**Background**

Pilots who build their own FPV quadcopters want a bare frame for 3.5-inch (88.9 mm) propellers. They add the motors, electronics, cameras and battery themselves. We expect to make 500 frames a year in our own small machining and moulding shop.

**Goals**

- Carry four motors of 6 N thrust each. Take-off mass is 400 g, with a 150 g battery strapped on top and a 35 g action camera.
- Weigh less than 100 g bare.
- Measure no more than 280 mm across the propeller tips on the diagonal. Bare, fit a 180 x 180 x 60 mm bag pocket.
- Let the pilot set the flight camera from 10 to 40 degrees up, and the action camera from level to 40 degrees up.
- Let a broken arm be changed in the field while the flight controller stays mounted.
- Lead heat from the video unit into the airflow.

**Constraints**

- Motors: 17 g, up to 25 mm in diameter, M2 screws on a 9 or 12 mm bolt circle.
- Flight controller: M2 screws on a 25.5 or 20 mm square.
- Video unit: M1.6 screws on a 25.5 mm square, or M2 on a 20 mm square.
- Controller and video unit are each up to 20 mm high with their plugs.
- Flight camera: 20 mm wide, M2 side screws.
- Action camera: the standard foot with two 3 mm lugs, 15 mm round ends and an M5 screw, tightened to 0.5 N m at most.
- GPS module: 18 x 18 x 6 mm, not covered by the battery.
- Receiver: a T antenna 4 mm thick, lying across the craft.
- Video antenna: a stalk of 3 to 3.5 mm with a 1.13 mm coax.
- It flies outdoors in dry weather.
- The shop can't work carbon-fibre laminate, and its moulds take at most one side core.

**Design reasoning**

**1. What full throttle does to the frame**

Four motors give 4 x 6 = 24 N on 0.4 kg, or 60 m/s², about 6 g. The battery then loads the roof with 0.15 x 60 = 9 N and the action camera with 0.035 x 60 = 2.1 N. Each arm carries 6 N at its motor. Crashes will be worse, so I decide early which piece may break: the arm.

**2. Rotors on a rectangle**

A square with a 160 mm wheelbase has 113 mm sides. Its propeller tips come within 56.6 - 44.5 = 12.1 mm of the centreline, but a body around a 20 mm camera needs nearly 15 mm a side. A 128 mm square would clear it, but stretches the wheelbase to 181 mm and makes the arms longer and softer.

I choose 96 mm fore and aft by 128 mm across, whose diagonal is 160 mm. The tips stay 64 - 44.5 = 19.5 mm from the centreline, 4.9 mm clear of the top plate. Front and rear discs are 7.1 mm apart.

**3. Four loose arms between two jaws**

A one-piece bottom plate with arms is simpler, but one broken arm means stripping the craft. I clamp four separate arms between two 2 mm plates. Each is held by an M2 x 9 screw, by the M2 x 18 screw that also forms a controller stud, and by an M2.5 x 12 screw into a post or cage leg.

The arm's root is an open fork, 5 mm wide at its mouth and 2.3 mm at the stud. With the other two screws out and the stud slackened, the arm draws out and the controller stays.

**4. Two short plates instead of two long ones**

The jaws need to overlap only at the arms. The front plate lies under the arms and runs to the nose; the rear plate lies on them and runs to the tail. Two full-length plates would add about (40 + 37) x 28 x 2 mm of laminate, some 6 g before windows. The step also puts the nose floor 6 mm lower, so the flight camera has 31 mm between floor and roof, with its pivot at mid-height.

**5. Laminate for plates and arms**

Carbon is ruled out. Aluminium 7075 has twice the density of phenolic laminate: the plates and arms, about 40 g, would become 80 g and take the frame to about 124 g. Phenolic laminate keeps us under 100 g.

The rear arm is the worst case. It is 4 mm thick and 9.9 mm wide at the jaw's edge, 56.9 mm from the motor axis:

- Stress: 6 x 56.9 / 25.6 mm³ = 13 MPa, against about 130 MPa.
- Stiffness: 3 x 7,000 x 51 / 56.9³ = 5.8 N/mm, so it bends about 1 mm at full thrust.
- First mode with a 17 g motor: √(5,800 / 0.017) / 2π = 93 Hz.

A 3 mm arm would ring near 60 Hz. A 5 mm arm would reach about 130 Hz for 5 g more on the set, and is the first change to make if the controller can't filter 93 Hz.

**6. A 25 mm bay closed into a box**

The electronics need 20 mm; 25 mm leaves room for wires. Four 4.5 mm aluminium posts carry the roof behind the controller, and two 4.2 mm cage sides carry it in front. The cage sides are 7075 because M2.5 threads run in their edges with only 0.85 mm of wall on each side.

The roof spans 43.75 mm from the posts' screws to the cage's. With 9 N at mid-span and 12.6 mm of net width between its windows, the stress is (9 x 43.75 / 4) / 8.4 mm³ = 12 MPa. A studded rubber pad stands 0.8 mm above the post screws' heads, so the battery rests on rubber.

**7. Two cameras that tilt**

The flight camera sits between soft TPU inserts, 0.2 mm proud of each cage side, so its body touches no metal. Its lower screw is the pivot and its upper one runs in a 40-degree arc, from 5 to 45 degrees up. A second hole takes cameras with one screw.

The action camera's lugs go into two 3.2 mm gaps between three TPU prongs. At 0.5 N m the M5 screw pulls 0.5 / (0.2 x 0.005) = 500 N. A thin nut leaves 2.4 mm of prong under it: 500 / (26.7 x 2.4) = 8 MPa in shear. The nut's 7.8 mm face also squeezes that floor against the camera's lug, with 500 / 24.9 mm² = 20 MPa. A full nut is about 2 mm higher and would have to stand out further or leave a thinner floor.

**8. Heat out through the floor**

The video unit would otherwise sit on laminate, which insulates. A finned 6061 heat sink is bonded into a stepped opening under it, flush with the floor, and its fins hang in the air below. The front plate stops ahead of it.

**9. Three antenna mounts on two posts**

Receiver, GPS and video antenna mounts are threaded on the rear posts, with no screws of their own. Their 4.3 mm bores grip the 4.5 mm posts. The free stack is 25.4 mm high in a 25 mm bay, so the roof clamps it. The GPS tray hangs behind the roof, where the battery doesn't cover it.

**Making, at 500 a year**

- Plates and arms: routed from sheet, with no tooling for each outline. Inside corners are rounded for the cutter.
- Cage sides and heat sink: milled.
- Posts: turned from bar at its own diameter and tapped from both ends.
- Six soft TPU pieces: injection moulded, which is the shop's own trade. The mounts' tall walls get 0.6 degrees of draft. The video antenna's leaning tube uses up the one side core, so its bore is drilled afterwards.
- Battery pad: moulded in chloroprene rubber.
- Bought: stainless button screws, M5 nut and washer, and eight M2 press-in nuts in blackened steel.

**Assembly**

1. Press the nuts into the rear plate. Bond in the heat sink and let it cure face down on a flat plate, so that it lies flush.
2. Lay the arms on the front plate and the rear plate on the arms. Drive the eight M2 screws from below, with threadlocker like all M2 and M2.5 screws.
3. Screw on the posts, then the cage sides with their inserts.
4. Push the receiver, GPS and video antenna mounts down the rear posts, in that order.
5. Screw on the top plate, then the action camera mount with its nut. Add the clamp screw and the pad.

The buyer's wires run along the arms and through the open bay.

**Check against the brief**

- Thrust: met in the arms, 13 MPa at worst against about 130; the clamp's two plates are to be tested.
- Roof loads: met, 12 MPa under the battery against about 130; the action camera's 2.1 N stands between the cage sides, where the roof has no windows, and adds (2.1 x 24.6 / 4) / 21.3 mm³ = 0.6 MPa.
- Mass under 100 g: met by estimate, about 84 g with the M5 clamp hardware; to be weighed.
- Tip to tip: met, 249 mm.
- Bag pocket: met, 160 x 160 x 52 mm over all mounts.
- Flight camera tilt: met, 5 to 45 degrees. Action camera: the mount allows level to 45 degrees; whether the camera's body then clears the battery is to be tested.
- Clamp at 0.5 N m: not shown. The 20 MPa under the nut governs; the TPU's grade has to be named, and its squeeze and creep worked out and tested. If the floor gives way, a steel plate under the nut must spread the load.
- Arm change with the controller in place: to be tested.
- Video unit cooling: to be tested in flight.
- Electronics height: met, 25 mm for 20 mm.
- Dry weather: met by the materials; the screws are stainless, and dry air doesn't rust the blackened nuts.
- GPS clear of the battery: met while the battery stays on its pad, which ends 10 mm ahead of the module.
- Mounting patterns: met, with motor slots from 9 to 12 mm and holes on 25.5 and 20 mm squares in both bays; a controller on the 20 mm square needs its own M2 screws. The grip on GPS module and video antenna is to be tested. The receiver's 4 mm antenna is loose in its 4.6 mm eyes, which must be made tighter.

Weak spots still open:

- An arm breaks at about 130 x 25.6 / 56.9 = 58 N on the motor axis, or 15 g with the whole craft on one motor. This frame isn't for pilots who crash hard; they need the same outlines in carbon. The brief names no crash load, so I still have to ask for one; a 5 mm arm would take about 90 N.
- The receiver antenna's eyes hang 0.7 mm below the arms. In a tail-down landing they must fold and spring back; if a drop test shows that they don't, the mount's arms must be redrawn higher.
- A GPS module thinner than 6 mm is held only by the tray's side walls, heel and stops, and needs packing under it.

design.py (build123d, millimetres) builds the pieces and their assembly, and ends with product, the parts list, where each made piece names the folder of its shop programs. Its other words: bodies: what moves as one, the first standing still; joins: how the copies of a body hold; joints: a tree, each at 0 in the pose drawn; order: each copy with the way it comes from, and how far; show: about six seconds of the product at work; comes_out: pulls right out; carries: the load of its use; yearly: how many are made in a year; spec: the ratings, loads, sizes and flows of such a product; tools: tool points with their payload.

FILE: design.py
"""Frame of a 3.5-inch FPV quadcopter, as sold: without motors, electronics and battery.

The nose points to +x, the left side to +y, and the origin lies under the middle of the controller's studs.
"""

import math

from build123d import *


# Layers, from the screw heads on which the frame stands
HEAD_H = 1.4
PLATE_T = 2
ARM_T = 4
BAY_H = 25
FRONT_PLATE_Z = HEAD_H
ARM_Z = FRONT_PLATE_Z + PLATE_T
REAR_PLATE_Z = ARM_Z + ARM_T
DECK_Z = REAR_PLATE_Z + PLATE_T
TOP_PLATE_Z = DECK_Z + BAY_H
ROOF_Z = TOP_PLATE_Z + PLATE_T
EDGE_CHAMFER = 0.3
LEAD_IN = 0.3
CORNER_R = 1.2
WINDOW_R = 1.1
DRAFT = 0.6  # degrees, on the upright walls of the TPU pieces

# Clearance holes and threads
M16_CLEAR = 1.8
M2_CLEAR = 2.2
M25_CLEAR = 2.7
M5_CLEAR = 5.4
M25, M25_PITCH, M25_CORE = 2.5, 0.45, 2.05
M25_MOUTH = 2.8
TAP_ROOM = 0.8
M2, M2_PITCH = 2, 0.4
M5, M5_PITCH = 5, 0.8

# Rotor axes: a rectangle of 96 x 128, whose diagonal is the wheelbase of 160
FRONT_MOTOR_X = 38.5
REAR_MOTOR_X = FRONT_MOTOR_X - 96
MOTOR_Y = 64

# Controller and video bays: the standard 25.5 x 25.5 and 20 x 20 patterns
WIDE_PATTERN = 25.5
NARROW_PATTERN = 20
VIDEO_X = -41
STUD = WIDE_PATTERN / 2

# Posts
POST_D = 4.5
POST_CHAMFER = 0.3
POST_THREAD = 5.5
MID_POST = (-21.25, 10.5)
REAR_POST = (-62.5, 10)

# Arms: x runs from the stud to the motor
FRONT_ARM_L = math.dist((STUD, STUD), (FRONT_MOTOR_X, MOTOR_Y))
REAR_ARM_L = math.dist((-STUD, STUD), (REAR_MOTOR_X, MOTOR_Y))
FRONT_ARM_ANGLE = math.degrees(math.atan2(MOTOR_Y - STUD, FRONT_MOTOR_X - STUD))
REAR_ARM_ANGLE = math.degrees(math.atan2(MOTOR_Y - STUD, REAR_MOTOR_X + STUD))
CLAMP_PITCH = 6.5
ARM_CHAMFER = 0.5
ROOT_W = 10
ROOT_L = 11.5
FORK_W = 5  # the fork passes the stud and the 20 x 20 screw, so that an arm draws out alone
FORK_SEAT_W, FORK_SEAT_R, FORK_SEAT_L = 2.3, 1.1, 1
FORK_THROAT = 2.9
FRONT_LOBE = [(7, ROOT_W / 2), (6.3, 8.6), (1.8, 10.9), (-0.1, 7), (-5, ROOT_W / 2)]
REAR_LOBE = [(9, ROOT_W / 2), (6.2, 10.4), (2, 10.4), (-3, ROOT_W / 2)]  # swings past the video unit's screw head
PAD_SIDE = [(-7.6, 4, 5.5), (-4.7, 7.7, 1), (-2.9, 7.7, 0.8), (-2, 6.6), (2, 6.6), (2.9, 7.7, 0.8), (5.8, 7.7, 1.5)]
PAD_TIP = (20.2, 0, 2.5)
MOTOR_CIRCLES = (9, 12)  # M2 bolt circles of 14xx to 20xx motors
MOTOR_SLOT_W = 2.2
SHAFT_HOLE_D = 4.5
TIP_HOLE_X = 10.1
TIP_HOLE = (6.9, 4.5)

# Plates: corners of the left half, from the nose to the tail, as (x, y) or (x, y, radius)
CLAMP_EDGE = [(22.2, 20.6), (13.6, 24.9), (7, 16.4, 2), (-4.6, 16.4, 2), (-15.6, 25), (-24.4, 17.3)]
FRONT_PLATE_TAIL = [(-25.5, 8), (-21, 4)]
FRONT_PLATE_EDGE = [(58, 7), (60.3, 9.5), (60.3, 12.3), (58.3, 14.9), (49.5, 14.9), (46.5, 13), (33.7, 13), (32, 14.5),
                    (26, 14.5, 3), (22.2, 18, 2), *CLAMP_EDGE, *FRONT_PLATE_TAIL]
REAR_PLATE_EDGE = [(15, 6), (19, 9.5), (23.3, 9.5), (23.3, 14.6), (20.7, 16.3), *CLAMP_EDGE, (-26.5, 14.8), (-30.8, 14.8),
                   (-32.8, 13.1), (-49.2, 13.1), (-51.2, 14.8), (-57, 14.8), (-65.6, 12, 2), (-65.6, 7.8), (-62.8, 5.8)]
TOP_PLATE_EDGE = [(47, 7.6), (51, 9.8, 0.6), (51, 14.5, 0.6), (12, 14.5), (10.5, 13.5), (-9.8, 13.5), (-11.2, 14.6), (-30.3, 14.6),
                  (-32, 13.3), (-49, 13.3), (-50.5, 14.4), (-58.5, 14.4), (-65.6, 12, 2), (-65.6, 7.8), (-60.5, 5.8), (-58.5, 1.5)]
NOSE_WINDOW = [(27.2, 8.1), (32.8, 2.1), (41.3, 2.1), (35.5, 8.1)]
NOSE_WINDOW_PITCH = 14
STACK_VENTS = [[(-9.6, 5.1), (-7.5, 2.5), (-0.2, 2.5), (0.1, 4.5), (-5, 9.9)],
               [(5, 2.5), (11.2, 2.5), (11.7, 5.3), (6.3, 7.8), (5, 5)]]
TAIL_VENT = [(-58.8, 6.8), (-57.3, 1.6), (-55.2, 1.3), (-51.8, 5.2), (-55, 8.6)]
TOP_WINDOWS = [[(-56.4, 8.3), (-55, 2), (-42.4, 2), (-49.6, 8.3)],
               [(-43, 8.7), (-35.4, 2), (-32.9, 2), (-24.6, 9.3)],
               [(-21.2, 2), (-2.8, 2), (-6.5, 9.2), (-13.5, 9.2)],
               [(0.9, 9.2), (4.8, 2), (12.6, 2), (15.6, 9.2)]]

# Pressed nuts, sunk flush into the rear plate: the shank clears its hole, so that it doesn't spread the laminate, and only the teeth cut in
NUT_FLANGE_D, NUT_FLANGE_H = 4.4, 0.6
NUT_SHANK_D, NUT_SHANK_H = 2.9, 1.3
NUT_TEETH, NUT_TEETH_D, NUT_TOOTH_W = 12, 3.2, 0.4
NUT_CHAMFER = 0.15
NUT_HOLE_D = 3
NUT_SEAT_D, NUT_SEAT_H = 4.5, NUT_FLANGE_H

# Heat sink: its six-sided flange is bonded into a rebate of the rear plate, under the video unit, and its fins hang in the air below.
# It cures face down on a flat plate and so lies flush: the video unit, set on thermal paste, bears on plate and flange alike
SINK_L, SINK_FLAT, SINK_W = 23.8, 12, 13.5
SINK_LEDGE, SINK_REBATE = 1.2, 1
SINK_PLAY = 0.15  # the epoxy's bond line, round the flange and under it, where it takes up the rebate's tolerance
SINK_FLANGE_T = SINK_REBATE - SINK_PLAY
SINK_BODY_H, SINK_FIN_H = 3.4, 2.4
SINK_GROOVE_W, SINK_GROOVE_PITCH, SINK_GROOVES = 2, 3.2, 3

# Cage sides: corners as (x, z)
CAMERA_W = 20  # standard 20 mm flight camera, on M2 side screws
INSERT_PROUD = 0.2  # the camera touches only the inserts
CAGE_T = 4.2
CAGE_Y = (CAMERA_W + CAGE_T) / 2 + INSERT_PROUD
RAIL_Z = 30.5
CAGE_STEP_X = 51.3
CAGE_EDGE = [(17.8, DECK_Z, 0), (23.1, DECK_Z, 0), (25.8, 26, 2), (30.6, RAIL_Z, 2), (41.3, RAIL_Z, 2), (54.7, 5.7, 1.6),
             (53.4, ARM_Z, 0), (58.9, ARM_Z, 1), (70.1, 13.9, 2), (57.7, ROOF_Z, 2), (CAGE_STEP_X, ROOF_Z, 0),
             (CAGE_STEP_X, TOP_PLATE_Z, 0), (17.6, TOP_PLATE_Z, 0), (20.9, 28.7, 2)]
CAGE_WINDOW = [(43.3, RAIL_Z, 1.1), (56.4, 6.6, 1.6), (64.9, 14.4, 1.6), (56.1, RAIL_Z, 1.1)]
WEB_RECESS = 1.4
WEB_T = 1
WEB_TOP_Z = 27.8
WEB_FOOT = (56.8, 17.5)
WEB_FOOT_ANGLE = 42.5
WEB_R = 1.05
INSERT_SEAT = CAGE_T - WEB_RECESS - WEB_T
INSERT_T = INSERT_SEAT + INSERT_PROUD
INSERT_PRESS = 0.15  # a side
RIB_H = 2
RIB_BARB, RIB_BARB_L = 0.4, 8  # hooks over the web's upper edge
CAMERA_PIVOT = (54.9, 19)
CAMERA_HOLE_R = 3.2
TILT_SLOT_R = 6.2
TILT_SLOT_START, TILT_RANGE = 95, 40
LEG_SCREW_X = 20.7
FOOT_SCREW_X = 56.7
LEG_THREAD = 4.8
RAIL_THREADS = (4.2, 4.8)
FOOT_THREAD = 5.5  # tapped through into the window, since a blind hole leaves the tap no room

# Action camera mount: the standard three prongs, 3 mm middle prong, 3.2 mm gaps, 15 mm ends, M5 screw
MOUNT_X = 35
MOUNT_SCREW_PITCH = 25
MOUNT_BASE_T = 2.6
MOUNT_BASE_QUARTER = [(12, 7.6), (16, 9.8), (16, 14.5), (8, 14.5), (6, 12.5)]
MOUNT_AXIS_H = 8.5
PRONG_R = 7.5
PRONG_FOOT = 17.8
PRONG_EDGE_R = 0.7
PRONG_BLEND_R = 1
PRONGS_W = 17.6
MIDDLE_PRONG_T = 3
PRONG_GAP = 3.2
LUG_ROOM_R = 7.7
MOUNT_TILT = 45
M5_NUT_AF, M5_NUT_H = 8, 2.5  # a thin nut, which leaves 2.4 of the prong under it
WASHER_BORE, WASHER_D, WASHER_T = 5.3, 10, 1
NUT_POCKET_AF, NUT_POCKET_DEPTH = 7.7, 1.7  # stretches round the nut

# Tail mounts, stacked on the rear posts
SLEEVE_D = 7.6
SLEEVE_BORE = 4.3  # stretches over the post's knurl
STACK_SQUEEZE = 0.4  # the free stack is so much higher than the bay, and the top plate clamps it
RX_H = 2.6
GPS_H = 14
ANTENNA_H = BAY_H - RX_H - GPS_H + STACK_SQUEEZE
GPS_Z = DECK_Z + RX_H
ANTENNA_Z = GPS_Z + GPS_H

# Receiver antenna mount: x from the rear posts, z from the rear plate's face
RX_BAR = (-0.3, 2.2)
RX_ARM = [(0, 10), (1.6, 13.4), (-7.8, 18.4), (-20, 18.4), (-20, 13), (-7.5, 13), (-4.4, 10.2), (-2.5, 10.2)]
RX_SIDE = [(3, RX_H, 0), (-15.1, RX_H, 1), (-18.7, -5, 1.5), (-16.9, -6.7, 1.5), (-11.6, -6.7, 1.5), (-8.5, -1.8, 0), (-1.5, -1.8, 0),
           (-1.5, 0, 0), (3, 0, 0)]
RX_PLATE_ROOM = (3.4, 13.6)
RX_BORE = (-13.7, -2.2)
RX_BORE_D = 4.6
RX_CHAMFER = 0.4

# GPS mount: a tray for the standard 18 x 18 x 6 module; x from the rear posts, z from its sleeves' feet
MODULE_W, MODULE_T = 18, 6
MODULE_GRIP = 0.3  # the room from heel to stops, and from rails to lips, is so much smaller than the module
TRAY_HEEL = (-25.2, -3.6)
TRAY_TILT = 20
TRAY_L, TRAY_W, TRAY_H = 24.5, 21.2, 8.7
TRAY_WALL = 1.8  # leaves 17.6 between the side walls, which pinch the module
TRAY_LEAN = 0.1  # draft of each face of the side walls
TRAY_FLOOR = 1.3
TRAY_ROOM_END = 20.6  # on the floor; the front wall's inside stands upright
TRAY_LIP = (5, 15.4)
TRAY_LIP_W, TRAY_LIP_H, TRAY_LIP_LAND = 3.6, 1.2, 0.6
TRAY_WINDOW_DRAFT = 3  # degrees, on the open sides of the windows under the lips, where the mould's halves shut on each other
TRAY_RAIL_Y, TRAY_RAIL_W, TRAY_STOP_H = 4.9, 1.2, 3
TRAY_SEAT = TRAY_H - MODULE_T + MODULE_GRIP
TRAY_WIRE_SLOT_W = 8
TRAY_WEB_L, TRAY_WEB_Y, TRAY_WEB_T, TRAY_WEB_ZS = 5.5, 9, 2.6, (3, 12.7)
TRAY = Plane((TRAY_HEEL[0], 0, TRAY_HEEL[1])).rotated((0, -TRAY_TILT, 0))
TRAY_TOE = TRAY.from_local_coords((TRAY_L, 0, 0))

# Video antenna mount: x from the rear posts, z from its sleeves' feet
SADDLE_NOSE = (-12, 2.2)
SADDLE_SIDE = [(0, 0, 0), (0, 7.2, 0), (-4.4, 7.2, 1.5), (*SADDLE_NOSE, 1.2), (-8, 0, 0)]
SADDLE_PLAN = [(-2.2, 12.8), (-12.4, 6)]
SADDLE_POCKET, SADDLE_ROOF = [(-4, 3), (-4, 9.2), (-9, 5.9), (-9, 3)], 2.2  # for even walls
TUBE_MOUTH = (-13.1, 12.1)
TUBE_LEAN = 40
TUBE_D, TUBE_L = 6.8, 11
TUBE_LIP_R = 0.6
TUBE_BLEND_R = 1
TUBE_BORE = 2.9  # springs open on stalks of 3 to 3.5
TUBE_BORE_L = 20
TUBE_SLIT = 1.2  # passes a 1.13 mm coax
TUBE = Plane((TUBE_MOUTH[0], 0, TUBE_MOUTH[1])).rotated((0, -TUBE_LEAN, 0))

# Battery pad
PAD_T = 1.8
PAD_EDGE = [(15, 0.8), (19.1, 9.2), (16, 13.3), (-15, 13.3), (MID_POST[0], 6.9, 2.5), (-27.6, 13.3), (-59.8, 12.2, 0.6), (-59.6, 7), (-58, 1.5)]
PAD_STUD_PITCH = 2.6
PAD_STUD_MARGIN = 0.15
PAD_STUD_D, PAD_STUD_TOP_D, PAD_STUD_H = 1.5, 0.8, 0.4

# Screws
SHORT_SCREW_L, RAIL_SCREW_L, SANDWICH_SCREW_L = 5, 8, 12
ARM_SCREW_L, STUD_SCREW_L = 9, 18
CLAMP_SCREW_L = 20  # with its head and a washer on the left prong

# Button head screws: thread -> head diameter, head height, socket across flats
BUTTON_HEADS = {M2: (3.5, 1.2, 1.3), M25: (4.7, HEAD_H, 1.5), M5: (9.5, 2.75, 3)}

ON_FLOOR = (Align.CENTER, Align.CENTER, Align.MIN)
HANGING = (Align.CENTER, Align.CENTER, Align.MAX)


def mirrored(corners):
    """The same corners on the right side, in the opposite order."""
    return [(x, -y, *radius) for x, y, *radius in reversed(corners)]


def both_sides(*points):
    return [(x, side * y) for x, y in points for side in (1, -1)]


def square(pitch, x=0):
    return both_sides((x + pitch / 2, pitch / 2), (x - pitch / 2, pitch / 2))


def polar(centre, radius, angle):
    return (centre[0] + radius * math.cos(math.radians(angle)), centre[1] + radius * math.sin(math.radians(angle)))


def slope(angle):
    return math.tan(math.radians(angle))


def rounded(corners, radius=CORNER_R):
    """A sketch through the corners, each rounded by its own radius or by the general one."""
    points = [corner[:2] for corner in corners]
    area = sum(x0 * y1 - x1 * y0 for (x0, y0), (x1, y1) in zip(points, points[1:] + points[:1]))
    with BuildSketch() as sketch:
        Polygon(*(points if area > 0 else points[::-1]), align=None)
        for x, y, *own in corners:
            if r := own[0] if own else radius:
                fillet(sketch.vertices().sort_by_distance((x, y, 0))[0], r)
    return sketch.sketch


def symmetric(half, radius=CORNER_R):
    return rounded(half + mirrored(half), radius)


def window_pairs(*windows):
    return [rounded(corners, WINDOW_R) for window in windows for corners in (window, mirrored(window))]


def rim(part, end):
    """The outer edges of a flat piece's lower (0) or upper (-1) face."""
    return part.faces().sort_by(Axis.Z)[end].outer_wire().edges()


def both_rims(part):
    return rim(part, 0) + rim(part, -1)


STUDS = square(WIDE_PATTERN)
CLAMP_SCREWS = both_sides(polar((STUD, STUD), CLAMP_PITCH, FRONT_ARM_ANGLE), polar((-STUD, STUD), CLAMP_PITCH, REAR_ARM_ANGLE))
LEG_SCREW = (LEG_SCREW_X, CAGE_Y)
SANDWICH_SCREWS = both_sides(MID_POST, LEG_SCREW)
FOOT_SCREWS = both_sides((FOOT_SCREW_X, CAGE_Y))
RAIL_SCREW_XS = (MOUNT_X - MOUNT_SCREW_PITCH / 2, MOUNT_X + MOUNT_SCREW_PITCH / 2)
RAIL_SCREWS = both_sides(*[(x, CAGE_Y) for x in RAIL_SCREW_XS])
CAGE_TOP_HOLES = [(x, TOP_PLATE_Z, depth) for x, depth in zip(RAIL_SCREW_XS, RAIL_THREADS)]
CAGE_BOTTOM_HOLES = [(LEG_SCREW_X, DECK_Z, LEG_THREAD), (FOOT_SCREW_X, ARM_Z, FOOT_THREAD)]
POSTS = both_sides(MID_POST, REAR_POST)
SLEEVES = both_sides((0, REAR_POST[1]))
CAMERA_HOLES = [CAMERA_PIVOT, polar(CAMERA_PIVOT, CAMERA_HOLE_R, TILT_SLOT_START + TILT_RANGE)]


def sink_outline(inset=0):
    """The six-sided rebate, or a smaller outline inside it."""
    flat = [(SINK_FLAT / 2, SINK_W / 2), (-SINK_FLAT / 2, SINK_W / 2)]
    with BuildSketch() as outline:
        Polygon((SINK_L / 2, 0), *flat, (-SINK_L / 2, 0), *mirrored(flat), align=None)
        if inset:
            offset(amount=-inset, kind=Kind.INTERSECTION)
        fillet(outline.vertices(), CORNER_R)
    return outline.sketch


def make_front_plate():
    """Lower jaw of the arm clamp, and floor of the nose."""
    nose_windows = [[(x + step * NOSE_WINDOW_PITCH, y) for x, y in NOSE_WINDOW] for step in (-1, 0, 1)]
    with BuildPart() as plate:
        with BuildSketch():
            add(symmetric(FRONT_PLATE_EDGE))
            add(window_pairs(*nose_windows), mode=Mode.SUBTRACT)
            add(window_pairs(STACK_VENTS[0]), mode=Mode.SUBTRACT)
        extrude(amount=PLATE_T)
        chamfer(both_rims(plate), EDGE_CHAMFER)
        with Locations(*STUDS, *CLAMP_SCREWS, *square(NARROW_PATTERN)):
            Hole(M2_CLEAR / 2)
        with Locations(*SANDWICH_SCREWS, *FOOT_SCREWS):
            Hole(M25_CLEAR / 2)
    return plate.part


def make_rear_plate():
    """Upper jaw of the arm clamp, and floor of the controller and video bays."""
    with BuildPart() as plate:
        with BuildSketch():
            add(symmetric(REAR_PLATE_EDGE))
            add(window_pairs(*STACK_VENTS, TAIL_VENT), mode=Mode.SUBTRACT)
            with Locations((VIDEO_X, 0)):
                add(sink_outline(SINK_LEDGE), mode=Mode.SUBTRACT)
        extrude(amount=PLATE_T)
        chamfer(both_rims(plate), EDGE_CHAMFER)
        extrude(Pos(VIDEO_X, 0, PLATE_T) * sink_outline(), -SINK_REBATE, mode=Mode.SUBTRACT)
        with Locations(*[(x, y, PLATE_T) for x, y in STUDS + CLAMP_SCREWS]):
            CounterBoreHole(NUT_HOLE_D / 2, NUT_SEAT_D / 2, NUT_SEAT_H)
        with Locations(*square(NARROW_PATTERN), *square(NARROW_PATTERN, VIDEO_X)):
            Hole(M2_CLEAR / 2)
        with Locations(*square(WIDE_PATTERN, VIDEO_X)):
            Hole(M16_CLEAR / 2)
        with Locations(*SANDWICH_SCREWS, *both_sides(REAR_POST)):
            Hole(M25_CLEAR / 2)
    return plate.part


def make_top_plate():
    with BuildPart() as plate:
        with BuildSketch():
            add(symmetric(TOP_PLATE_EDGE))
            add(window_pairs(*TOP_WINDOWS), mode=Mode.SUBTRACT)
        extrude(amount=PLATE_T)
        chamfer(both_rims(plate), EDGE_CHAMFER)
        with Locations(*POSTS, *RAIL_SCREWS):
            Hole(M25_CLEAR / 2)
    return plate.part


def arm(length, angle, stud, lobe, body_screw):
    """An arm along x, as it lies on the left; turned over, it serves on the right. Its lobe takes a post's or leg's screw."""
    screw = (Vector(body_screw) - Vector(stud)).rotate(Axis.Z, -angle)
    side = math.copysign(1, screw.Y)
    pad = [(length + x, *rest) for x, *rest in PAD_SIDE]
    tine = [(FORK_SEAT_W / 2, FORK_SEAT_W / 2, FORK_SEAT_R), (-FORK_SEAT_L, FORK_SEAT_W / 2), (-FORK_THROAT, FORK_W / 2),
            (-ROOT_L, FORK_W / 2), (-ROOT_L, ROOT_W / 2)]
    corners = [*tine, *reversed(lobe), *pad, (length + PAD_TIP[0], *PAD_TIP[1:]), *mirrored([*tine, (lobe[0][0], ROOT_W / 2, 0), *pad])]
    with BuildPart() as piece:
        with BuildSketch():
            add(rounded(corners if side > 0 else mirrored(corners)))
            with Locations((length, 0)):
                with PolarLocations(sum(MOTOR_CIRCLES) / 4, 4, start_angle=45):
                    SlotCenterToCenter((MOTOR_CIRCLES[1] - MOTOR_CIRCLES[0]) / 2, MOTOR_SLOT_W, mode=Mode.SUBTRACT)
            with Locations((length + TIP_HOLE_X, 0)):
                Ellipse(TIP_HOLE[0] / 2, TIP_HOLE[1] / 2, mode=Mode.SUBTRACT)
        extrude(amount=ARM_T)
        chamfer(both_rims(piece), ARM_CHAMFER)
        with Locations((length, 0)):
            Hole(SHAFT_HOLE_D / 2)
        with Locations((CLAMP_PITCH, 0)):
            Hole(M2_CLEAR / 2)
        with Locations(screw):
            Hole(M25_CLEAR / 2)
    return piece.part


def make_front_arm():
    return arm(FRONT_ARM_L, FRONT_ARM_ANGLE, (STUD, STUD), FRONT_LOBE, LEG_SCREW)


def make_rear_arm():
    return arm(REAR_ARM_L, REAR_ARM_ANGLE, (-STUD, STUD), REAR_LOBE, MID_POST)


def make_post():
    """Tapped M2.5 from both ends."""
    with BuildPart() as post:
        Cylinder(POST_D / 2, BAY_H, align=ON_FLOOR)  # the diamond knurl is rolled on the lathe, and drawn plain
        chamfer(post.edges().filter_by(GeomType.CIRCLE), POST_CHAMFER)
        for end in (Plane.XY, Plane.XY.offset(BAY_H).reverse()):
            add(end * tapped_hole(POST_THREAD), mode=Mode.SUBTRACT)
    return post.part


def tapped_hole(depth):
    """The room of a blind M2.5 hole that runs along +z: countersink, thread, core and the drill's point."""
    drilled, point = depth + TAP_ROOM, M25_CORE / 2 / math.tan(math.radians(59))
    with BuildPart() as hole:
        with BuildSketch(Plane.XZ):
            Polygon((0, 0), (M25_MOUTH / 2, 0), (M25 / 2, (M25_MOUTH - M25) / 2), (M25 / 2, depth), (M25_CORE / 2, depth),
                    (M25_CORE / 2, drilled), (0, drilled + point), align=None)
        revolve(axis=Axis.Z)
    return hole.part


def make_heat_sink():
    """Flange above z = 0, finned body below it."""
    with BuildPart() as sink:
        extrude(sink_outline(SINK_PLAY), SINK_FLANGE_T)
        extrude(sink_outline(SINK_LEDGE + SINK_PLAY), -SINK_BODY_H)
        chamfer(both_rims(sink), EDGE_CHAMFER)
        with BuildSketch(Plane.XY.offset(-SINK_BODY_H)):
            with GridLocations(0, SINK_GROOVE_PITCH, 1, SINK_GROOVES):
                Rectangle(SINK_L, SINK_GROOVE_W)
        extrude(amount=SINK_FIN_H, mode=Mode.SUBTRACT)
    return sink.part


def window_part(kind):
    """A part of the cage side's window: the "slot" above the web, the "opening" below it, or the insert's "seat" over web and slot."""
    (rear_x, _, _), low, front, (top_x, _, _) = CAGE_WINDOW
    rear_edge, front_edge = Axis((rear_x, RAIL_Z, 0), (low[0] - rear_x, low[1] - RAIL_Z, 0)), Axis((top_x, RAIL_Z, 0), (front[0] - top_x, front[1] - RAIL_Z, 0))
    line = Axis((0, WEB_TOP_Z, 0), (1, 0, 0)) if kind == "slot" else Axis((*WEB_FOOT, 0), (*polar((0, 0), 1, WEB_FOOT_ANGLE), 0))
    ends = [(p.X, p.Y, WEB_R) for p in (line.intersect(rear_edge), line.intersect(front_edge))]
    return rounded([ends[0], low, front, ends[1]] if kind == "opening" else [CAGE_WINDOW[0], *ends, CAGE_WINDOW[-1]])


def camera_holes():
    """Pivot holes and tilt slot for the flight camera's M2 screws."""
    with BuildSketch() as holes:
        with Locations(*CAMERA_HOLES):
            Circle(M2_CLEAR / 2)
        with BuildLine(mode=Mode.PRIVATE):
            track = CenterArc(CAMERA_PIVOT, TILT_SLOT_R, TILT_SLOT_START, TILT_RANGE)
        SlotArc(track, M2_CLEAR)
    return holes.sketch


def make_right_cage_side():
    """Lies flat: x and y are the frame's x and z, and the outer face is up."""
    with BuildPart() as cage:
        extrude(rounded(CAGE_EDGE), CAGE_T)
        with BuildSketch(Plane.XY.offset(CAGE_T)):
            add(rounded(CAGE_WINDOW))
        extrude(amount=-WEB_RECESS, mode=Mode.SUBTRACT)
        extrude(rounded(CAGE_WINDOW), INSERT_SEAT, mode=Mode.SUBTRACT)
        for through in (window_part("slot"), window_part("opening"), camera_holes()):
            extrude(through, CAGE_T, dir=(0, 0, 1), mode=Mode.SUBTRACT)
        chamfer(both_rims(cage), EDGE_CHAMFER)
        for holes, way in ((CAGE_TOP_HOLES, -1), (CAGE_BOTTOM_HOLES, 1)):
            for x, z, depth in holes:
                add(Plane((x, z, CAGE_T / 2), z_dir=(0, way, 0)) * tapped_hole(depth), mode=Mode.SUBTRACT)
    return cage.part


def make_left_cage_side():
    with BuildPart() as cage:
        add(mirror(make_right_cage_side(), Plane.XY, mode=Mode.PRIVATE))
    return cage.part


def make_right_insert():
    """Lies flat as the cage side does. Its rib goes through the slot above the web, and its barb springs out behind the web."""
    slot = window_part("slot")
    with BuildPart() as insert:
        with BuildSketch():
            add(window_part("seat"))
            offset(amount=INSERT_PRESS)
            add(camera_holes(), mode=Mode.SUBTRACT)
        extrude(amount=INSERT_T)
        chamfer(both_rims(insert), LEAD_IN)  # leads the camera in, and the insert into its seat
        extrude(Pos(0, 0, LEAD_IN) * slot, INSERT_T + RIB_H - LEAD_IN)
        chamfer(rim(insert, -1), LEAD_IN)
        with BuildSketch(Plane.YZ.offset(slot.face().center().X)):
            with Locations((WEB_TOP_Z, INSERT_T + WEB_T)):
                Polygon((LEAD_IN, 0), (LEAD_IN, RIB_H - WEB_T), (-RIB_BARB, LEAD_IN), (-RIB_BARB, 0), align=None)
        extrude(amount=RIB_BARB_L / 2, both=True)
    return insert.part


def make_left_insert():
    with BuildPart() as insert:
        add(mirror(make_right_insert(), Plane.XY, mode=Mode.PRIVATE))
    return insert.part


def make_action_camera_mount():
    quarter = MOUNT_BASE_QUARTER
    axis = (0, MOUNT_AXIS_H)
    at_axis = Plane.XY.offset(MOUNT_AXIS_H)
    foot = Vector(PRONG_FOOT / 2, MOUNT_BASE_T) - Vector(axis)
    tangent = math.degrees(math.atan2(foot.Y, foot.X) + math.acos(PRONG_R / foot.length))
    shoulders = [polar(axis, PRONG_R, angle) for angle in (tangent, 180 - tangent)]
    with BuildPart() as mount:
        with BuildSketch(Plane.XZ):
            with BuildLine():
                Polyline(shoulders[1], (-PRONG_FOOT / 2, MOUNT_BASE_T), (PRONG_FOOT / 2, MOUNT_BASE_T), shoulders[0])
                ThreePointArc(shoulders[0], polar(axis, PRONG_R, 90), shoulders[1])
            make_face()
        extrude(amount=PRONGS_W / 2, both=True)
        draft(mount.faces().filter_by(Plane.XZ), at_axis, DRAFT)
        fillet([edge for edge in mount.edges() if abs(edge.center().Y) > PRONGS_W / 4 and edge.center().Z > MOUNT_BASE_T + 1], PRONG_EDGE_R)
        extrude(symmetric(quarter + [(-x, y) for x, y in reversed(quarter)], 0), MOUNT_BASE_T, taper=DRAFT)
        fillet(mount.faces().filter_by(Plane.XY).sort_by(Axis.Z)[-1].inner_wires().edges(), PRONG_BLEND_R)
        # The gaps' floors let the camera's lugs tilt both ways
        floor = (0, MOUNT_AXIS_H - LUG_ROOM_R / math.cos(math.radians(MOUNT_TILT)))
        with BuildPart(mode=Mode.PRIVATE) as gap:
            profile = rounded([(*floor, LUG_ROOM_R), polar(floor, 2 * PRONG_FOOT, MOUNT_TILT), polar(floor, 2 * PRONG_FOOT, 180 - MOUNT_TILT)], 0)
            extrude(Plane.XZ * profile, PRONG_GAP / 2, both=True)
            draft(gap.faces().filter_by(Plane.XZ), at_axis, -DRAFT)
        with GridLocations(0, MIDDLE_PRONG_T + PRONG_GAP, 1, 2):
            add(gap.part, mode=Mode.SUBTRACT)
        add(nut_pocket(), mode=Mode.SUBTRACT)
        with Locations(Plane.XZ * Pos(axis)):
            Hole(M5_CLEAR / 2)
        with GridLocations(MOUNT_SCREW_PITCH, 2 * CAGE_Y, 2, 2):
            Hole(M25_CLEAR / 2)
    return mount.part


def nut_pocket():
    """The room of the clamp nut in the right prong, with a lead-in."""
    with BuildPart() as pocket:
        for depth, flare in ((NUT_POCKET_DEPTH, 0), (LEAD_IN, 0), (-LEAD_IN, 2 * LEAD_IN)):
            with BuildSketch(Plane.XZ.offset(PRONGS_W / 2 - depth)):
                with Locations((0, MOUNT_AXIS_H)):
                    RegularPolygon(NUT_POCKET_AF / 2 + flare, 6, major_radius=False, rotation=90)
        loft(ruled=True)
    return pocket.part


def drafted(plan, low, widest, high):
    """A plan extruded from low to high, with draft both ways from the height at which it is widest."""
    with BuildPart() as block:
        for end in {low, high} - {widest}:
            extrude(Plane.XY.offset(widest) * plan, end - widest, taper=DRAFT)
    return block.part


def sleeves(height, widest):
    with BuildSketch() as plan:
        with Locations(*SLEEVES):
            Circle(SLEEVE_D / 2)
    return drafted(plan.sketch, 0, widest, height)


def sleeve_bores(height):
    """The room of both rear posts, with a lead-in at the lower end."""
    with BuildPart() as bores:
        with Locations(*SLEEVES):
            Cylinder(SLEEVE_BORE / 2, height, align=ON_FLOOR)
            Cone(SLEEVE_BORE / 2 + LEAD_IN, SLEEVE_BORE / 2, LEAD_IN, align=ON_FLOOR)
    return bores.part


def make_receiver_mount():
    """Two splayed arms whose eyes hold a T antenna across the tail."""
    with BuildPart() as mount:
        extrude(Plane.XY.offset(RX_H) * rounded(RX_ARM, 0), -BAY_H / 2, taper=DRAFT)
        extrude(Plane.XZ * rounded(RX_SIDE), BAY_H, both=True, mode=Mode.INTERSECT)
        outer = mount.faces().filter_by(lambda face: face.normal_at().Y > 0.5)
        chamfer([edge for edge in outer.edges() if sum(edge in face.edges() for face in outer) == 1 and edge.center().X < RX_ARM[-1][0]], RX_CHAMFER)
        mirror(about=Plane.XZ)
        Box(2 * RX_PLATE_ROOM[0], 2 * RX_PLATE_ROOM[1], PLATE_T, align=HANGING, mode=Mode.SUBTRACT)
        add(sleeves(RX_H, RX_H))
        with Locations((sum(RX_BAR) / 2, 0)):
            Box(RX_BAR[1] - RX_BAR[0], 2 * REAR_POST[1], RX_H, align=ON_FLOOR)
        add(sleeve_bores(RX_H), mode=Mode.SUBTRACT)
        with Locations(Plane.XZ * Pos(RX_BORE)):
            Hole(RX_BORE_D / 2)
    return mount.part


def tray_block(*levels):
    """A loft through rectangles in the tray's own frame, each as (height, x0, x1, y0, y1)."""
    with BuildPart() as block:
        for height, x0, x1, y0, y1 in levels:
            with BuildSketch(TRAY.offset(height)):
                with Locations(((x0 + x1) / 2, (y0 + y1) / 2)):
                    Rectangle(x1 - x0, y1 - y0)
        loft(ruled=True)
    return block.part


def upright_block(start, end, x0, x1, y0, y1, lean):
    """A block from one height in the tray to another, given at the first. It stands upright in the frame, and its sides lean in by lean degrees."""
    shift, inset = (end - start) * slope(TRAY_TILT), abs(end - start) * slope(lean)
    return tray_block((start, x0, x1, y0, y1), (end, x0 + shift + inset, x1 + shift - inset, y0 + inset, y1 - inset))


def lip_window():
    """The room under the left lip is open through the tray's floor"""
    (start, end), inner, outer = TRAY_LIP, TRAY_W / 2 - TRAY_LIP_W, TRAY_W / 2 - TRAY_WALL + TRAY_LEAN
    depth = TRAY_H / math.cos(math.radians(TRAY_TILT))
    return tray_block((TRAY_H, start, end, inner, outer),
                      (0, start - TRAY_H * slope(TRAY_TILT + TRAY_WINDOW_DRAFT), end - TRAY_H * slope(TRAY_TILT - TRAY_WINDOW_DRAFT),
                       inner - depth * slope(TRAY_WINDOW_DRAFT), outer + depth * slope(DRAFT)))


def make_gps_mount():
    """A tilted tray. Its side walls pinch the module, two rails press it up under the lips, and their stops press it against the heel."""
    side, room, (lip_start, lip_end) = TRAY_W / 2, TRAY_W / 2 - TRAY_WALL, TRAY_LIP
    top_side, top_room, top_end = side - TRAY_LEAN, room + TRAY_LEAN, TRAY_ROOM_END + (TRAY_H - TRAY_FLOOR) * slope(TRAY_TILT + DRAFT)
    rail = (TRAY_RAIL_Y - TRAY_RAIL_W / 2, TRAY_RAIL_Y + TRAY_RAIL_W / 2)
    with BuildPart() as mount:
        add(tray_block((0, 0, TRAY_L, -side, side), (TRAY_H, 0, TRAY_L, -top_side, top_side)))
        with BuildSketch(mode=Mode.PRIVATE) as webs:
            with Locations(*both_sides((-TRAY_WEB_L / 2, TRAY_WEB_Y))):
                Rectangle(TRAY_WEB_L, TRAY_WEB_T)
        add(drafted(webs.sketch, TRAY_WEB_ZS[0], TRAY_TOE.Z, TRAY_WEB_ZS[1]))
        add(sleeves(GPS_H, TRAY_TOE.Z))
        add(tray_block((TRAY_FLOOR, TRAY_WALL, TRAY_ROOM_END, -room, room), (TRAY_H, TRAY_WALL, top_end, -top_room, top_room)), mode=Mode.SUBTRACT)
        add(upright_block(TRAY_SEAT, TRAY_H, TRAY_ROOM_END, TRAY_L, -TRAY_WIRE_SLOT_W / 2, TRAY_WIRE_SLOT_W / 2, -DRAFT), mode=Mode.SUBTRACT)
        # Rail, stop and lip, on both sides
        with BuildPart():
            add(tray_block((TRAY_FLOOR, TRAY_WALL, TRAY_L, *rail), (TRAY_SEAT, TRAY_WALL, TRAY_L, *rail)))
            # The corner between heel and window is filled level with the rail
            add(tray_block(*[(height, TRAY_WALL, lip_start, TRAY_RAIL_Y, top_room) for height in (TRAY_FLOOR, TRAY_SEAT)]))
            add(upright_block(TRAY_SEAT, TRAY_SEAT + TRAY_STOP_H, TRAY_WALL + MODULE_W - MODULE_GRIP, TRAY_L - TRAY_WALL, *rail, DRAFT))
            add(tray_block((TRAY_H, lip_start, lip_end, side - TRAY_LIP_W, top_side),
                           (TRAY_H + TRAY_LIP_LAND, lip_start + TRAY_LIP_LAND, lip_end - TRAY_LIP_LAND, side - TRAY_LIP_W, top_side),
                           (TRAY_H + TRAY_LIP_H, lip_start + TRAY_LIP_H, lip_end - TRAY_LIP_H, room - TRAY_LIP_LAND, top_side)))
            mirror(about=Plane.XZ)
        add([lip_window(), lip_window().mirror(Plane.XZ), sleeve_bores(GPS_H)], mode=Mode.SUBTRACT)
    return mount.part


def saddle_pockets():
    """They hollow the saddle from below, on both sides of the tube."""
    with BuildPart() as pockets:
        extrude(rounded(SADDLE_POCKET, 0), ANTENNA_H, taper=DRAFT)
        fillet(pockets.edges().group_by(Axis.Z)[1], WINDOW_R)
        extrude(Plane.XZ * Pos(0, -SADDLE_ROOF) * rounded(SADDLE_SIDE, 0), BAY_H, both=True, mode=Mode.INTERSECT)
        mirror(about=Plane.XZ)
    return pockets.part


def antenna_body():
    """A saddle between the rear posts, and the slit tube on it, still without its bore."""
    with BuildPart() as body:
        add(drafted(symmetric(SADDLE_PLAN, 0), 0, SADDLE_NOSE[1], ANTENNA_H))
        extrude(Plane.XZ * rounded(SADDLE_SIDE, 0), BAY_H, both=True, mode=Mode.INTERSECT)
        with BuildSketch(TUBE.offset(-TUBE_L)):
            Circle(TUBE_D / 2)
        extrude(amount=TUBE_L)
        fillet(body.edges(Select.NEW), TUBE_BLEND_R)
        fillet(body.faces().sort_by(Axis(TUBE.origin, TUBE.z_dir))[-1].edges(), TUBE_LIP_R)
        add(sleeves(ANTENNA_H, SADDLE_NOSE[1]))
        with BuildSketch(Plane(TUBE.origin, x_dir=TUBE.z_dir, z_dir=TUBE.x_dir)):
            Rectangle(2 * TUBE_BORE_L, TUBE_SLIT)
        extrude(amount=TUBE_D + TUBE_BLEND_R, taper=-2 * DRAFT, mode=Mode.SUBTRACT)
        add([sleeve_bores(ANTENNA_H), saddle_pockets()], mode=Mode.SUBTRACT)
    return body.part


def make_antenna_mount():
    """Holds the video antenna's stalk."""
    with BuildPart() as mount:
        add(antenna_body())
        with Locations(TUBE):
            CounterSinkHole(TUBE_BORE / 2, TUBE_BORE / 2 + LEAD_IN, TUBE_BORE_L, counter_sink_angle=90)
    return mount.part


def make_battery_pad():
    """Self-adhesive, with the top plate's windows and a diagonal grid of studs."""
    with BuildPart() as pad:
        with BuildSketch() as plan:
            add(symmetric(PAD_EDGE, WINDOW_R))
            add(window_pairs(*TOP_WINDOWS), mode=Mode.SUBTRACT)
        extrude(amount=PAD_T)
        face, step = plan.sketch.face(), PAD_STUD_PITCH / 2
        edges, box = Compound(face.wires()), face.bounding_box()
        grid = [(i * step, j * step) for i in range(int(box.min.X / step), int(box.max.X / step) + 1)
                for j in range(int(box.max.Y / step) + 1) if (i + j) % 2 == 0]
        studs = [spot for spot in grid if face.is_inside(spot) and edges.distance_to((*spot, 0)) > PAD_STUD_MARGIN]
        with Locations(*[(x, y, PAD_T) for x, y in sorted(set(both_sides(*studs)))]):
            Cone(PAD_STUD_D / 2, PAD_STUD_TOP_D / 2, PAD_STUD_H, align=ON_FLOOR)
        extrude(plan.sketch, 2 * PAD_T, mode=Mode.INTERSECT)
    return pad.part


def make_button_screw(thread, length):
    head_d, head_h, key = BUTTON_HEADS[thread]
    collar, crown, lead = 0.15 * head_h, 0.65 * key, 0.12 * thread
    with BuildPart() as screw:
        with BuildSketch(Plane.XZ):
            with BuildLine():
                Polyline((crown, head_h), (0, head_h), (0, -length), (thread / 2 - lead, -length), (thread / 2, lead - length),
                         (thread / 2, 0), (head_d / 2, 0), (head_d / 2, collar))
                RadiusArc((head_d / 2, collar), (crown, head_h), -0.55 * head_d)
            make_face()
        revolve(axis=Axis.Z)
        with BuildSketch(Plane.XY.offset(head_h)):
            RegularPolygon(key / 2, 6, major_radius=False)
        extrude(amount=-0.65 * head_h, mode=Mode.SUBTRACT)
    return screw.part


def make_pressed_nut():
    """A broaching nut: flange above z = 0, toothed shank below it. The shank's plain end pilots it in its hole."""
    with BuildPart() as nut:
        Cylinder(NUT_FLANGE_D / 2, NUT_FLANGE_H, align=ON_FLOOR)
        Cylinder(NUT_SHANK_D / 2, NUT_SHANK_H, align=HANGING)
        chamfer(both_rims(nut), NUT_CHAMFER)
        with BuildSketch():
            with PolarLocations(NUT_TEETH_D / 2, NUT_TEETH):
                Polygon((0, 0), (-NUT_TOOTH_W / 2, NUT_TOOTH_W / 2), (-NUT_TOOTH_W / 2, -NUT_TOOTH_W / 2), align=None)
        extrude(amount=LEAD_IN - NUT_SHANK_H)
        Hole(M2 / 2)
    return nut.part


def make_clamp_nut():
    with BuildPart() as nut:
        with BuildSketch():
            RegularPolygon(M5_NUT_AF / 2, 6, major_radius=False, rotation=90)
        extrude(amount=M5_NUT_H)
        with BuildSketch(Plane.XZ):
            Polygon((M5 / 2, 0), (M5_NUT_AF / 2 - 0.1, 0), (M5, 0.6), (M5, M5_NUT_H - 0.6), (M5_NUT_AF / 2 - 0.1, M5_NUT_H), (M5 / 2, M5_NUT_H), align=None)
        revolve(axis=Axis.Z, mode=Mode.INTERSECT)
    return nut.part


def make_washer():
    with BuildPart() as washer:
        Cylinder(WASHER_D / 2, WASHER_T, align=ON_FLOOR)
        Hole(WASHER_BORE / 2)
    return washer.part


def arm_places(stud_x, angle):
    """Left, and turned over on the right."""
    return [Location((stud_x, STUD, ARM_Z), (0, 0, angle)), Location((stud_x, -STUD, ARM_Z + ARM_T), (180, 0, angle))]


def upright(y):
    return Location((0, y, 0), (90, 0, 0))


def from_below(points, z):
    return [Location((x, y, z), (180, 0, 0)) for x, y in points]


def from_above(points, z):
    return [Location((x, y, z)) for x, y in points]

CLAMP_AXIS = (MOUNT_X, 0, ROOF_Z + MOUNT_AXIS_H)
# The clamp screw backs out until its tip has left both gaps, so that a camera's lugs can go in
CLAMP_OPEN = 360 * math.ceil((CLAMP_SCREW_L - WASHER_T - PRONGS_W / 2 + MIDDLE_PRONG_T / 2 + PRONG_GAP) / M5_PITCH)

if __name__ == "__main__":
    front_arm, rear_arm, post, pressed_nut = make_front_arm(), make_rear_arm(), make_post(), make_pressed_nut()
    short_screw, rail_screw, sandwich_screw = (make_button_screw(M25, length) for length in (SHORT_SCREW_L, RAIL_SCREW_L, SANDWICH_SCREW_L))
    arm_screw, stud_screw = (make_button_screw(M2, length) for length in (ARM_SCREW_L, STUD_SCREW_L))
    assembly = Compound(children=[
        Location((0, 0, FRONT_PLATE_Z)) * make_front_plate(),  # Front plate-1
        *[place * front_arm for place in arm_places(STUD, FRONT_ARM_ANGLE)],  # Front arm
        *[place * rear_arm for place in arm_places(-STUD, REAR_ARM_ANGLE)],  # Rear arm
        Location((0, 0, REAR_PLATE_Z)) * make_rear_plate(),  # Rear plate-1
        *[place * pressed_nut for place in from_above(STUDS + CLAMP_SCREWS, DECK_Z - NUT_SEAT_H)],  # Pressed nut
        Location((VIDEO_X, 0, DECK_Z - SINK_FLANGE_T)) * make_heat_sink(),  # Heat sink-1
        *[place * arm_screw for place in from_below(CLAMP_SCREWS, FRONT_PLATE_Z)],  # Arm screw
        *[place * stud_screw for place in from_below(STUDS, FRONT_PLATE_Z)],  # Stud screw
        *[place * post for place in from_above(POSTS, DECK_Z)],  # Post
        *[place * sandwich_screw for place in from_below(SANDWICH_SCREWS, FRONT_PLATE_Z)],  # Sandwich screw
        upright(CAGE_T / 2 - CAGE_Y) * make_right_cage_side(),  # Right cage side-1
        upright(CAGE_Y - CAGE_T / 2) * make_left_cage_side(),  # Left cage side-1
        upright(-CAMERA_W / 2) * make_right_insert(),  # Right camera insert-1
        upright(CAMERA_W / 2) * make_left_insert(),  # Left camera insert-1
        *[place * short_screw for place in from_below(both_sides(REAR_POST), REAR_PLATE_Z)],  # Short screw
        *[place * short_screw for place in from_below(FOOT_SCREWS, FRONT_PLATE_Z)],  # Short screw
        Location((REAR_POST[0], 0, DECK_Z)) * make_receiver_mount(),  # Receiver mount-1
        Location((REAR_POST[0], 0, GPS_Z)) * make_gps_mount(),  # GPS mount-1
        Location((REAR_POST[0], 0, ANTENNA_Z)) * make_antenna_mount(),  # Antenna mount-1
        Location((0, 0, TOP_PLATE_Z)) * make_top_plate(),  # Top plate-1
        *[place * short_screw for place in from_above(POSTS, ROOF_Z)],  # Short screw
        Location((MOUNT_X, 0, ROOF_Z)) * make_action_camera_mount(),  # Action camera mount-1
        *[place * rail_screw for place in from_above(RAIL_SCREWS, ROOF_Z + MOUNT_BASE_T)],  # Rail screw
        Location((MOUNT_X, NUT_POCKET_DEPTH - PRONGS_W / 2, CLAMP_AXIS[2]), (90, 0, 0)) * make_clamp_nut(),  # Clamp nut-1
        Location((MOUNT_X, PRONGS_W / 2, CLAMP_AXIS[2]), (-90, 0, 0)) * make_washer(),  # Clamp washer-1
        Location((MOUNT_X, PRONGS_W / 2 + WASHER_T, CLAMP_AXIS[2]), (-90, 0, 0)) * make_button_screw(M5, CLAMP_SCREW_L),  # Clamp screw-1
        Location((0, 0, ROOF_Z)) * make_battery_pad(),  # Battery pad-1
    ])


def copies(name, first, last):
    return [f"{name}-{n}" for n in range(first, last + 1)]


def thread(male, d, pitch, start, end):
    return {"male": male, "d": d, "pitch": pitch, "from": list(start), "to": list(end)}


LAMINATE = {"material": "phenolic laminate", "finish": "#2f3033 plastic"}
BLACK_TPU = {"material": "TPU", "finish": "#1d1d20 plastic"}
RED_TPU = {"material": "TPU", "finish": "#b0141e plastic"}
CAGE_METAL = {"material": "aluminium 7075-T6", "finish": "aluminium"}
STAINLESS = {"finish": "stainless steel"}

ROTOR_THRUST = 6
TAKE_OFF_KG = 0.4
PULL_UP = 4 * ROTOR_THRUST / TAKE_OFF_KG
BATTERY_KG = 0.15
ACTION_CAMERA_KG = 0.035
CLAMP_TORQUE = 0.5  # N m, finger-tight

product = {
    "name": "3.5-inch FPV quadcopter frame",
    "yearly": 500,
    "pieces": {
        "Front plate": {"folder": "front_plate", **LAMINATE},
        "Rear plate": {"folder": "rear_plate", **LAMINATE},
        "Top plate": {"folder": "top_plate", **LAMINATE},
        "Front arm": {"folder": "front_arm", **LAMINATE},
        "Rear arm": {"folder": "rear_arm", **LAMINATE},
        "Right cage side": {"folder": "right_cage_side", **CAGE_METAL},
        "Left cage side": {"folder": "left_cage_side", **CAGE_METAL},
        "Post": {"folder": "post", "material": "aluminium 6061-T6", "finish": "black anodised"},
        "Heat sink": {"folder": "heat_sink", "material": "aluminium 6061-T6", "finish": "aluminium"},
        "Right camera insert": {"folder": "right_insert", **RED_TPU},
        "Left camera insert": {"folder": "left_insert", **RED_TPU},
        "Action camera mount": {"folder": "action_camera_mount", **BLACK_TPU},
        "Receiver mount": {"folder": "receiver_mount", **BLACK_TPU},
        "GPS mount": {"folder": "gps_mount", **BLACK_TPU},
        "Antenna mount": {"folder": "antenna_mount", **BLACK_TPU},
        "Battery pad": {"folder": "battery_pad", "material": "rubber CR", "finish": "#3c3c40 rubber"},
        "Short screw": {"bought": f"ISO7380 M2.5x{SHORT_SCREW_L}", **STAINLESS},
        "Rail screw": {"bought": f"ISO7380 M2.5x{RAIL_SCREW_L}", **STAINLESS},
        "Sandwich screw": {"bought": f"ISO7380 M2.5x{SANDWICH_SCREW_L}", **STAINLESS},
        "Clamp screw": {"bought": f"ISO7380 M5x{CLAMP_SCREW_L}", **STAINLESS},
        "Clamp washer": {"bought": "ISO7089 M5", **STAINLESS},
        "Arm screw": {"bought": f"button head socket screw M2x{ARM_SCREW_L}", "material": "stainless steel 304", **STAINLESS,
                      "threads": [thread(True, M2, M2_PITCH, (0, 0, 0), (0, 0, -ARM_SCREW_L))]},
        "Stud screw": {"bought": f"button head socket screw M2x{STUD_SCREW_L}", "material": "stainless steel 304", **STAINLESS,
                       "threads": [thread(True, M2, M2_PITCH, (0, 0, 0), (0, 0, -STUD_SCREW_L))]},
        "Pressed nut": {"bought": "serrated flanged broaching nut M2", "material": "steel C45", "finish": "blackened steel",
                        "threads": [thread(False, M2, M2_PITCH, (0, 0, NUT_FLANGE_H), (0, 0, -NUT_SHANK_H))]},
        "Clamp nut": {"bought": "ISO4035 M5", **STAINLESS},
    },
    "bodies": {"frame": [], "clamp screw": ["Clamp screw-1"]},
    # Every M2 and M2.5 screw is set with medium threadlocker, which no join names
    "joins": [
        *[[nut, "Rear plate-1", "press"] for nut in copies("Pressed nut", 1, 8)],
        ["Heat sink-1", "Rear plate-1", "glue"],  # with epoxy, on the rebate's ledge and round the flange
        *[[mount, post, "press"] for mount in ("Receiver mount-1", "GPS mount-1", "Antenna mount-1") for post in copies("Post", 3, 4)],
        ["Right camera insert-1", "Right cage side-1", "press"],
        ["Left camera insert-1", "Left cage side-1", "press"],
        ["Clamp nut-1", "Action camera mount-1", "press"],
        ["Battery pad-1", "Top plate-1", "glue"],  # by its adhesive backing
    ],
    # The frame is sold without drives, cables or boards; its only moving piece is the action camera's clamp screw.
    # It leaves its nut after four turns and is then drawn out by hand; on a camera's lugs it goes half a turn past 0 and bends the prongs
    "joints": [{"name": "action camera clamp", "type": "screw", "on": "frame", "moves": "clamp screw", "at": list(CLAMP_AXIS),
                "axis": [0, 1, 0], "pitch": M5_PITCH, "range": [0, CLAMP_OPEN], "comes_out": True}],
    "order": [
        {"put": ["Front plate-1"]},
        {"put": copies("Front arm", 1, 2) + copies("Rear arm", 1, 2), "from": [0, 0, 1], "travel": 10},
        {"group": "deck", "steps": [
            {"put": ["Rear plate-1"]},
            {"put": copies("Pressed nut", 1, 8), "from": [0, 0, 1], "travel": 5},
            {"put": ["Heat sink-1"], "from": [0, 0, 1], "travel": 8}]},
        {"put": ["@deck"], "from": [0, 0, 1], "travel": 20},
        {"put": copies("Arm screw", 1, 4), "from": [0, 0, -1], "travel": 12},
        {"put": copies("Stud screw", 1, 4), "from": [0, 0, -1], "travel": 21},
        {"put": copies("Post", 1, 4), "from": [0, 0, 1], "travel": 30},
        {"put": copies("Sandwich screw", 1, 2) + copies("Short screw", 1, 2), "from": [0, 0, -1], "travel": 15},
        {"group": "right cage", "steps": [{"put": ["Right cage side-1"]}, {"put": ["Right camera insert-1"], "from": [0, 1, 0], "travel": 6}]},
        {"group": "left cage", "steps": [{"put": ["Left cage side-1"]}, {"put": ["Left camera insert-1"], "from": [0, -1, 0], "travel": 6}]},
        {"put": ["@right cage"], "from": [0, 0, 1], "travel": 40},
        {"put": ["@left cage"], "from": [0, 0, 1], "travel": 40},
        {"put": copies("Sandwich screw", 3, 4) + copies("Short screw", 3, 4), "from": [0, 0, -1], "travel": 15},
        {"put": ["Receiver mount-1"], "from": [0, 0, 1], "travel": 40},
        {"put": ["GPS mount-1"], "from": [0, 0, 1], "travel": 50},
        {"put": ["Antenna mount-1"], "from": [0, 0, 1], "travel": 60},
        {"put": ["Top plate-1"], "from": [0, 0, 1], "travel": 70},
        {"put": copies("Short screw", 5, 8), "from": [0, 0, 1], "travel": 85},
        {"group": "camera mount", "steps": [{"put": ["Action camera mount-1"]}, {"put": ["Clamp nut-1"], "from": [0, -1, 0], "travel": 10}]},
        {"put": ["@camera mount"], "from": [0, 0, 1], "travel": 80},
        {"put": copies("Rail screw", 1, 4), "from": [0, 0, 1], "travel": 95},
        {"put": ["Clamp washer-1"], "from": [0, 1, 0], "travel": 15},
        {"put": ["Clamp screw-1"], "from": [0, 1, 0], "travel": 25},
        {"put": ["Battery pad-1"], "from": [0, 0, 1], "travel": 80},
    ],
    "show": [{"move": {"action camera clamp": CLAMP_OPEN}, "seconds": 3}, {"move": {"action camera clamp": 0}, "seconds": 3}],
    "tools": [{"on": "Battery pad-1", "at": [MID_POST[0], 0, ROOF_Z + PAD_T], "payload_kg": BATTERY_KG},
              {"on": "Action camera mount-1", "at": list(CLAMP_AXIS), "payload_kg": ACTION_CAMERA_KG}],
    "carries": [{"on": ["Battery pad-1"], "newtons": BATTERY_KG * PULL_UP},
                {"on": ["Action camera mount-1"], "newtons": ACTION_CAMERA_KG * PULL_UP}],
    "spec": {
        "grams": 81,
        "size": [None, 158, None],
        "mates": [["Rear plate-1", f"holes {WIDE_PATTERN}"], ["Rear plate-1", f"holes {NARROW_PATTERN}"],
                  *[[piece, f"PCD {circle}"] for piece in ("Front arm-1", "Rear arm-1") for circle in MOTOR_CIRCLES]],
        "loads": [{"joint": "action camera clamp", "newton_metres": CLAMP_TORQUE}]
               + [{"on": f"{piece}-{n}", "newtons": ROTOR_THRUST, "way": [0, 0, 1], "at": [x, side * MOTOR_Y, REAR_PLATE_Z]}
                  for piece, x in (("Front arm", FRONT_MOTOR_X), ("Rear arm", REAR_MOTOR_X)) for n, side in ((1, 1), (2, -1))],
    },
}
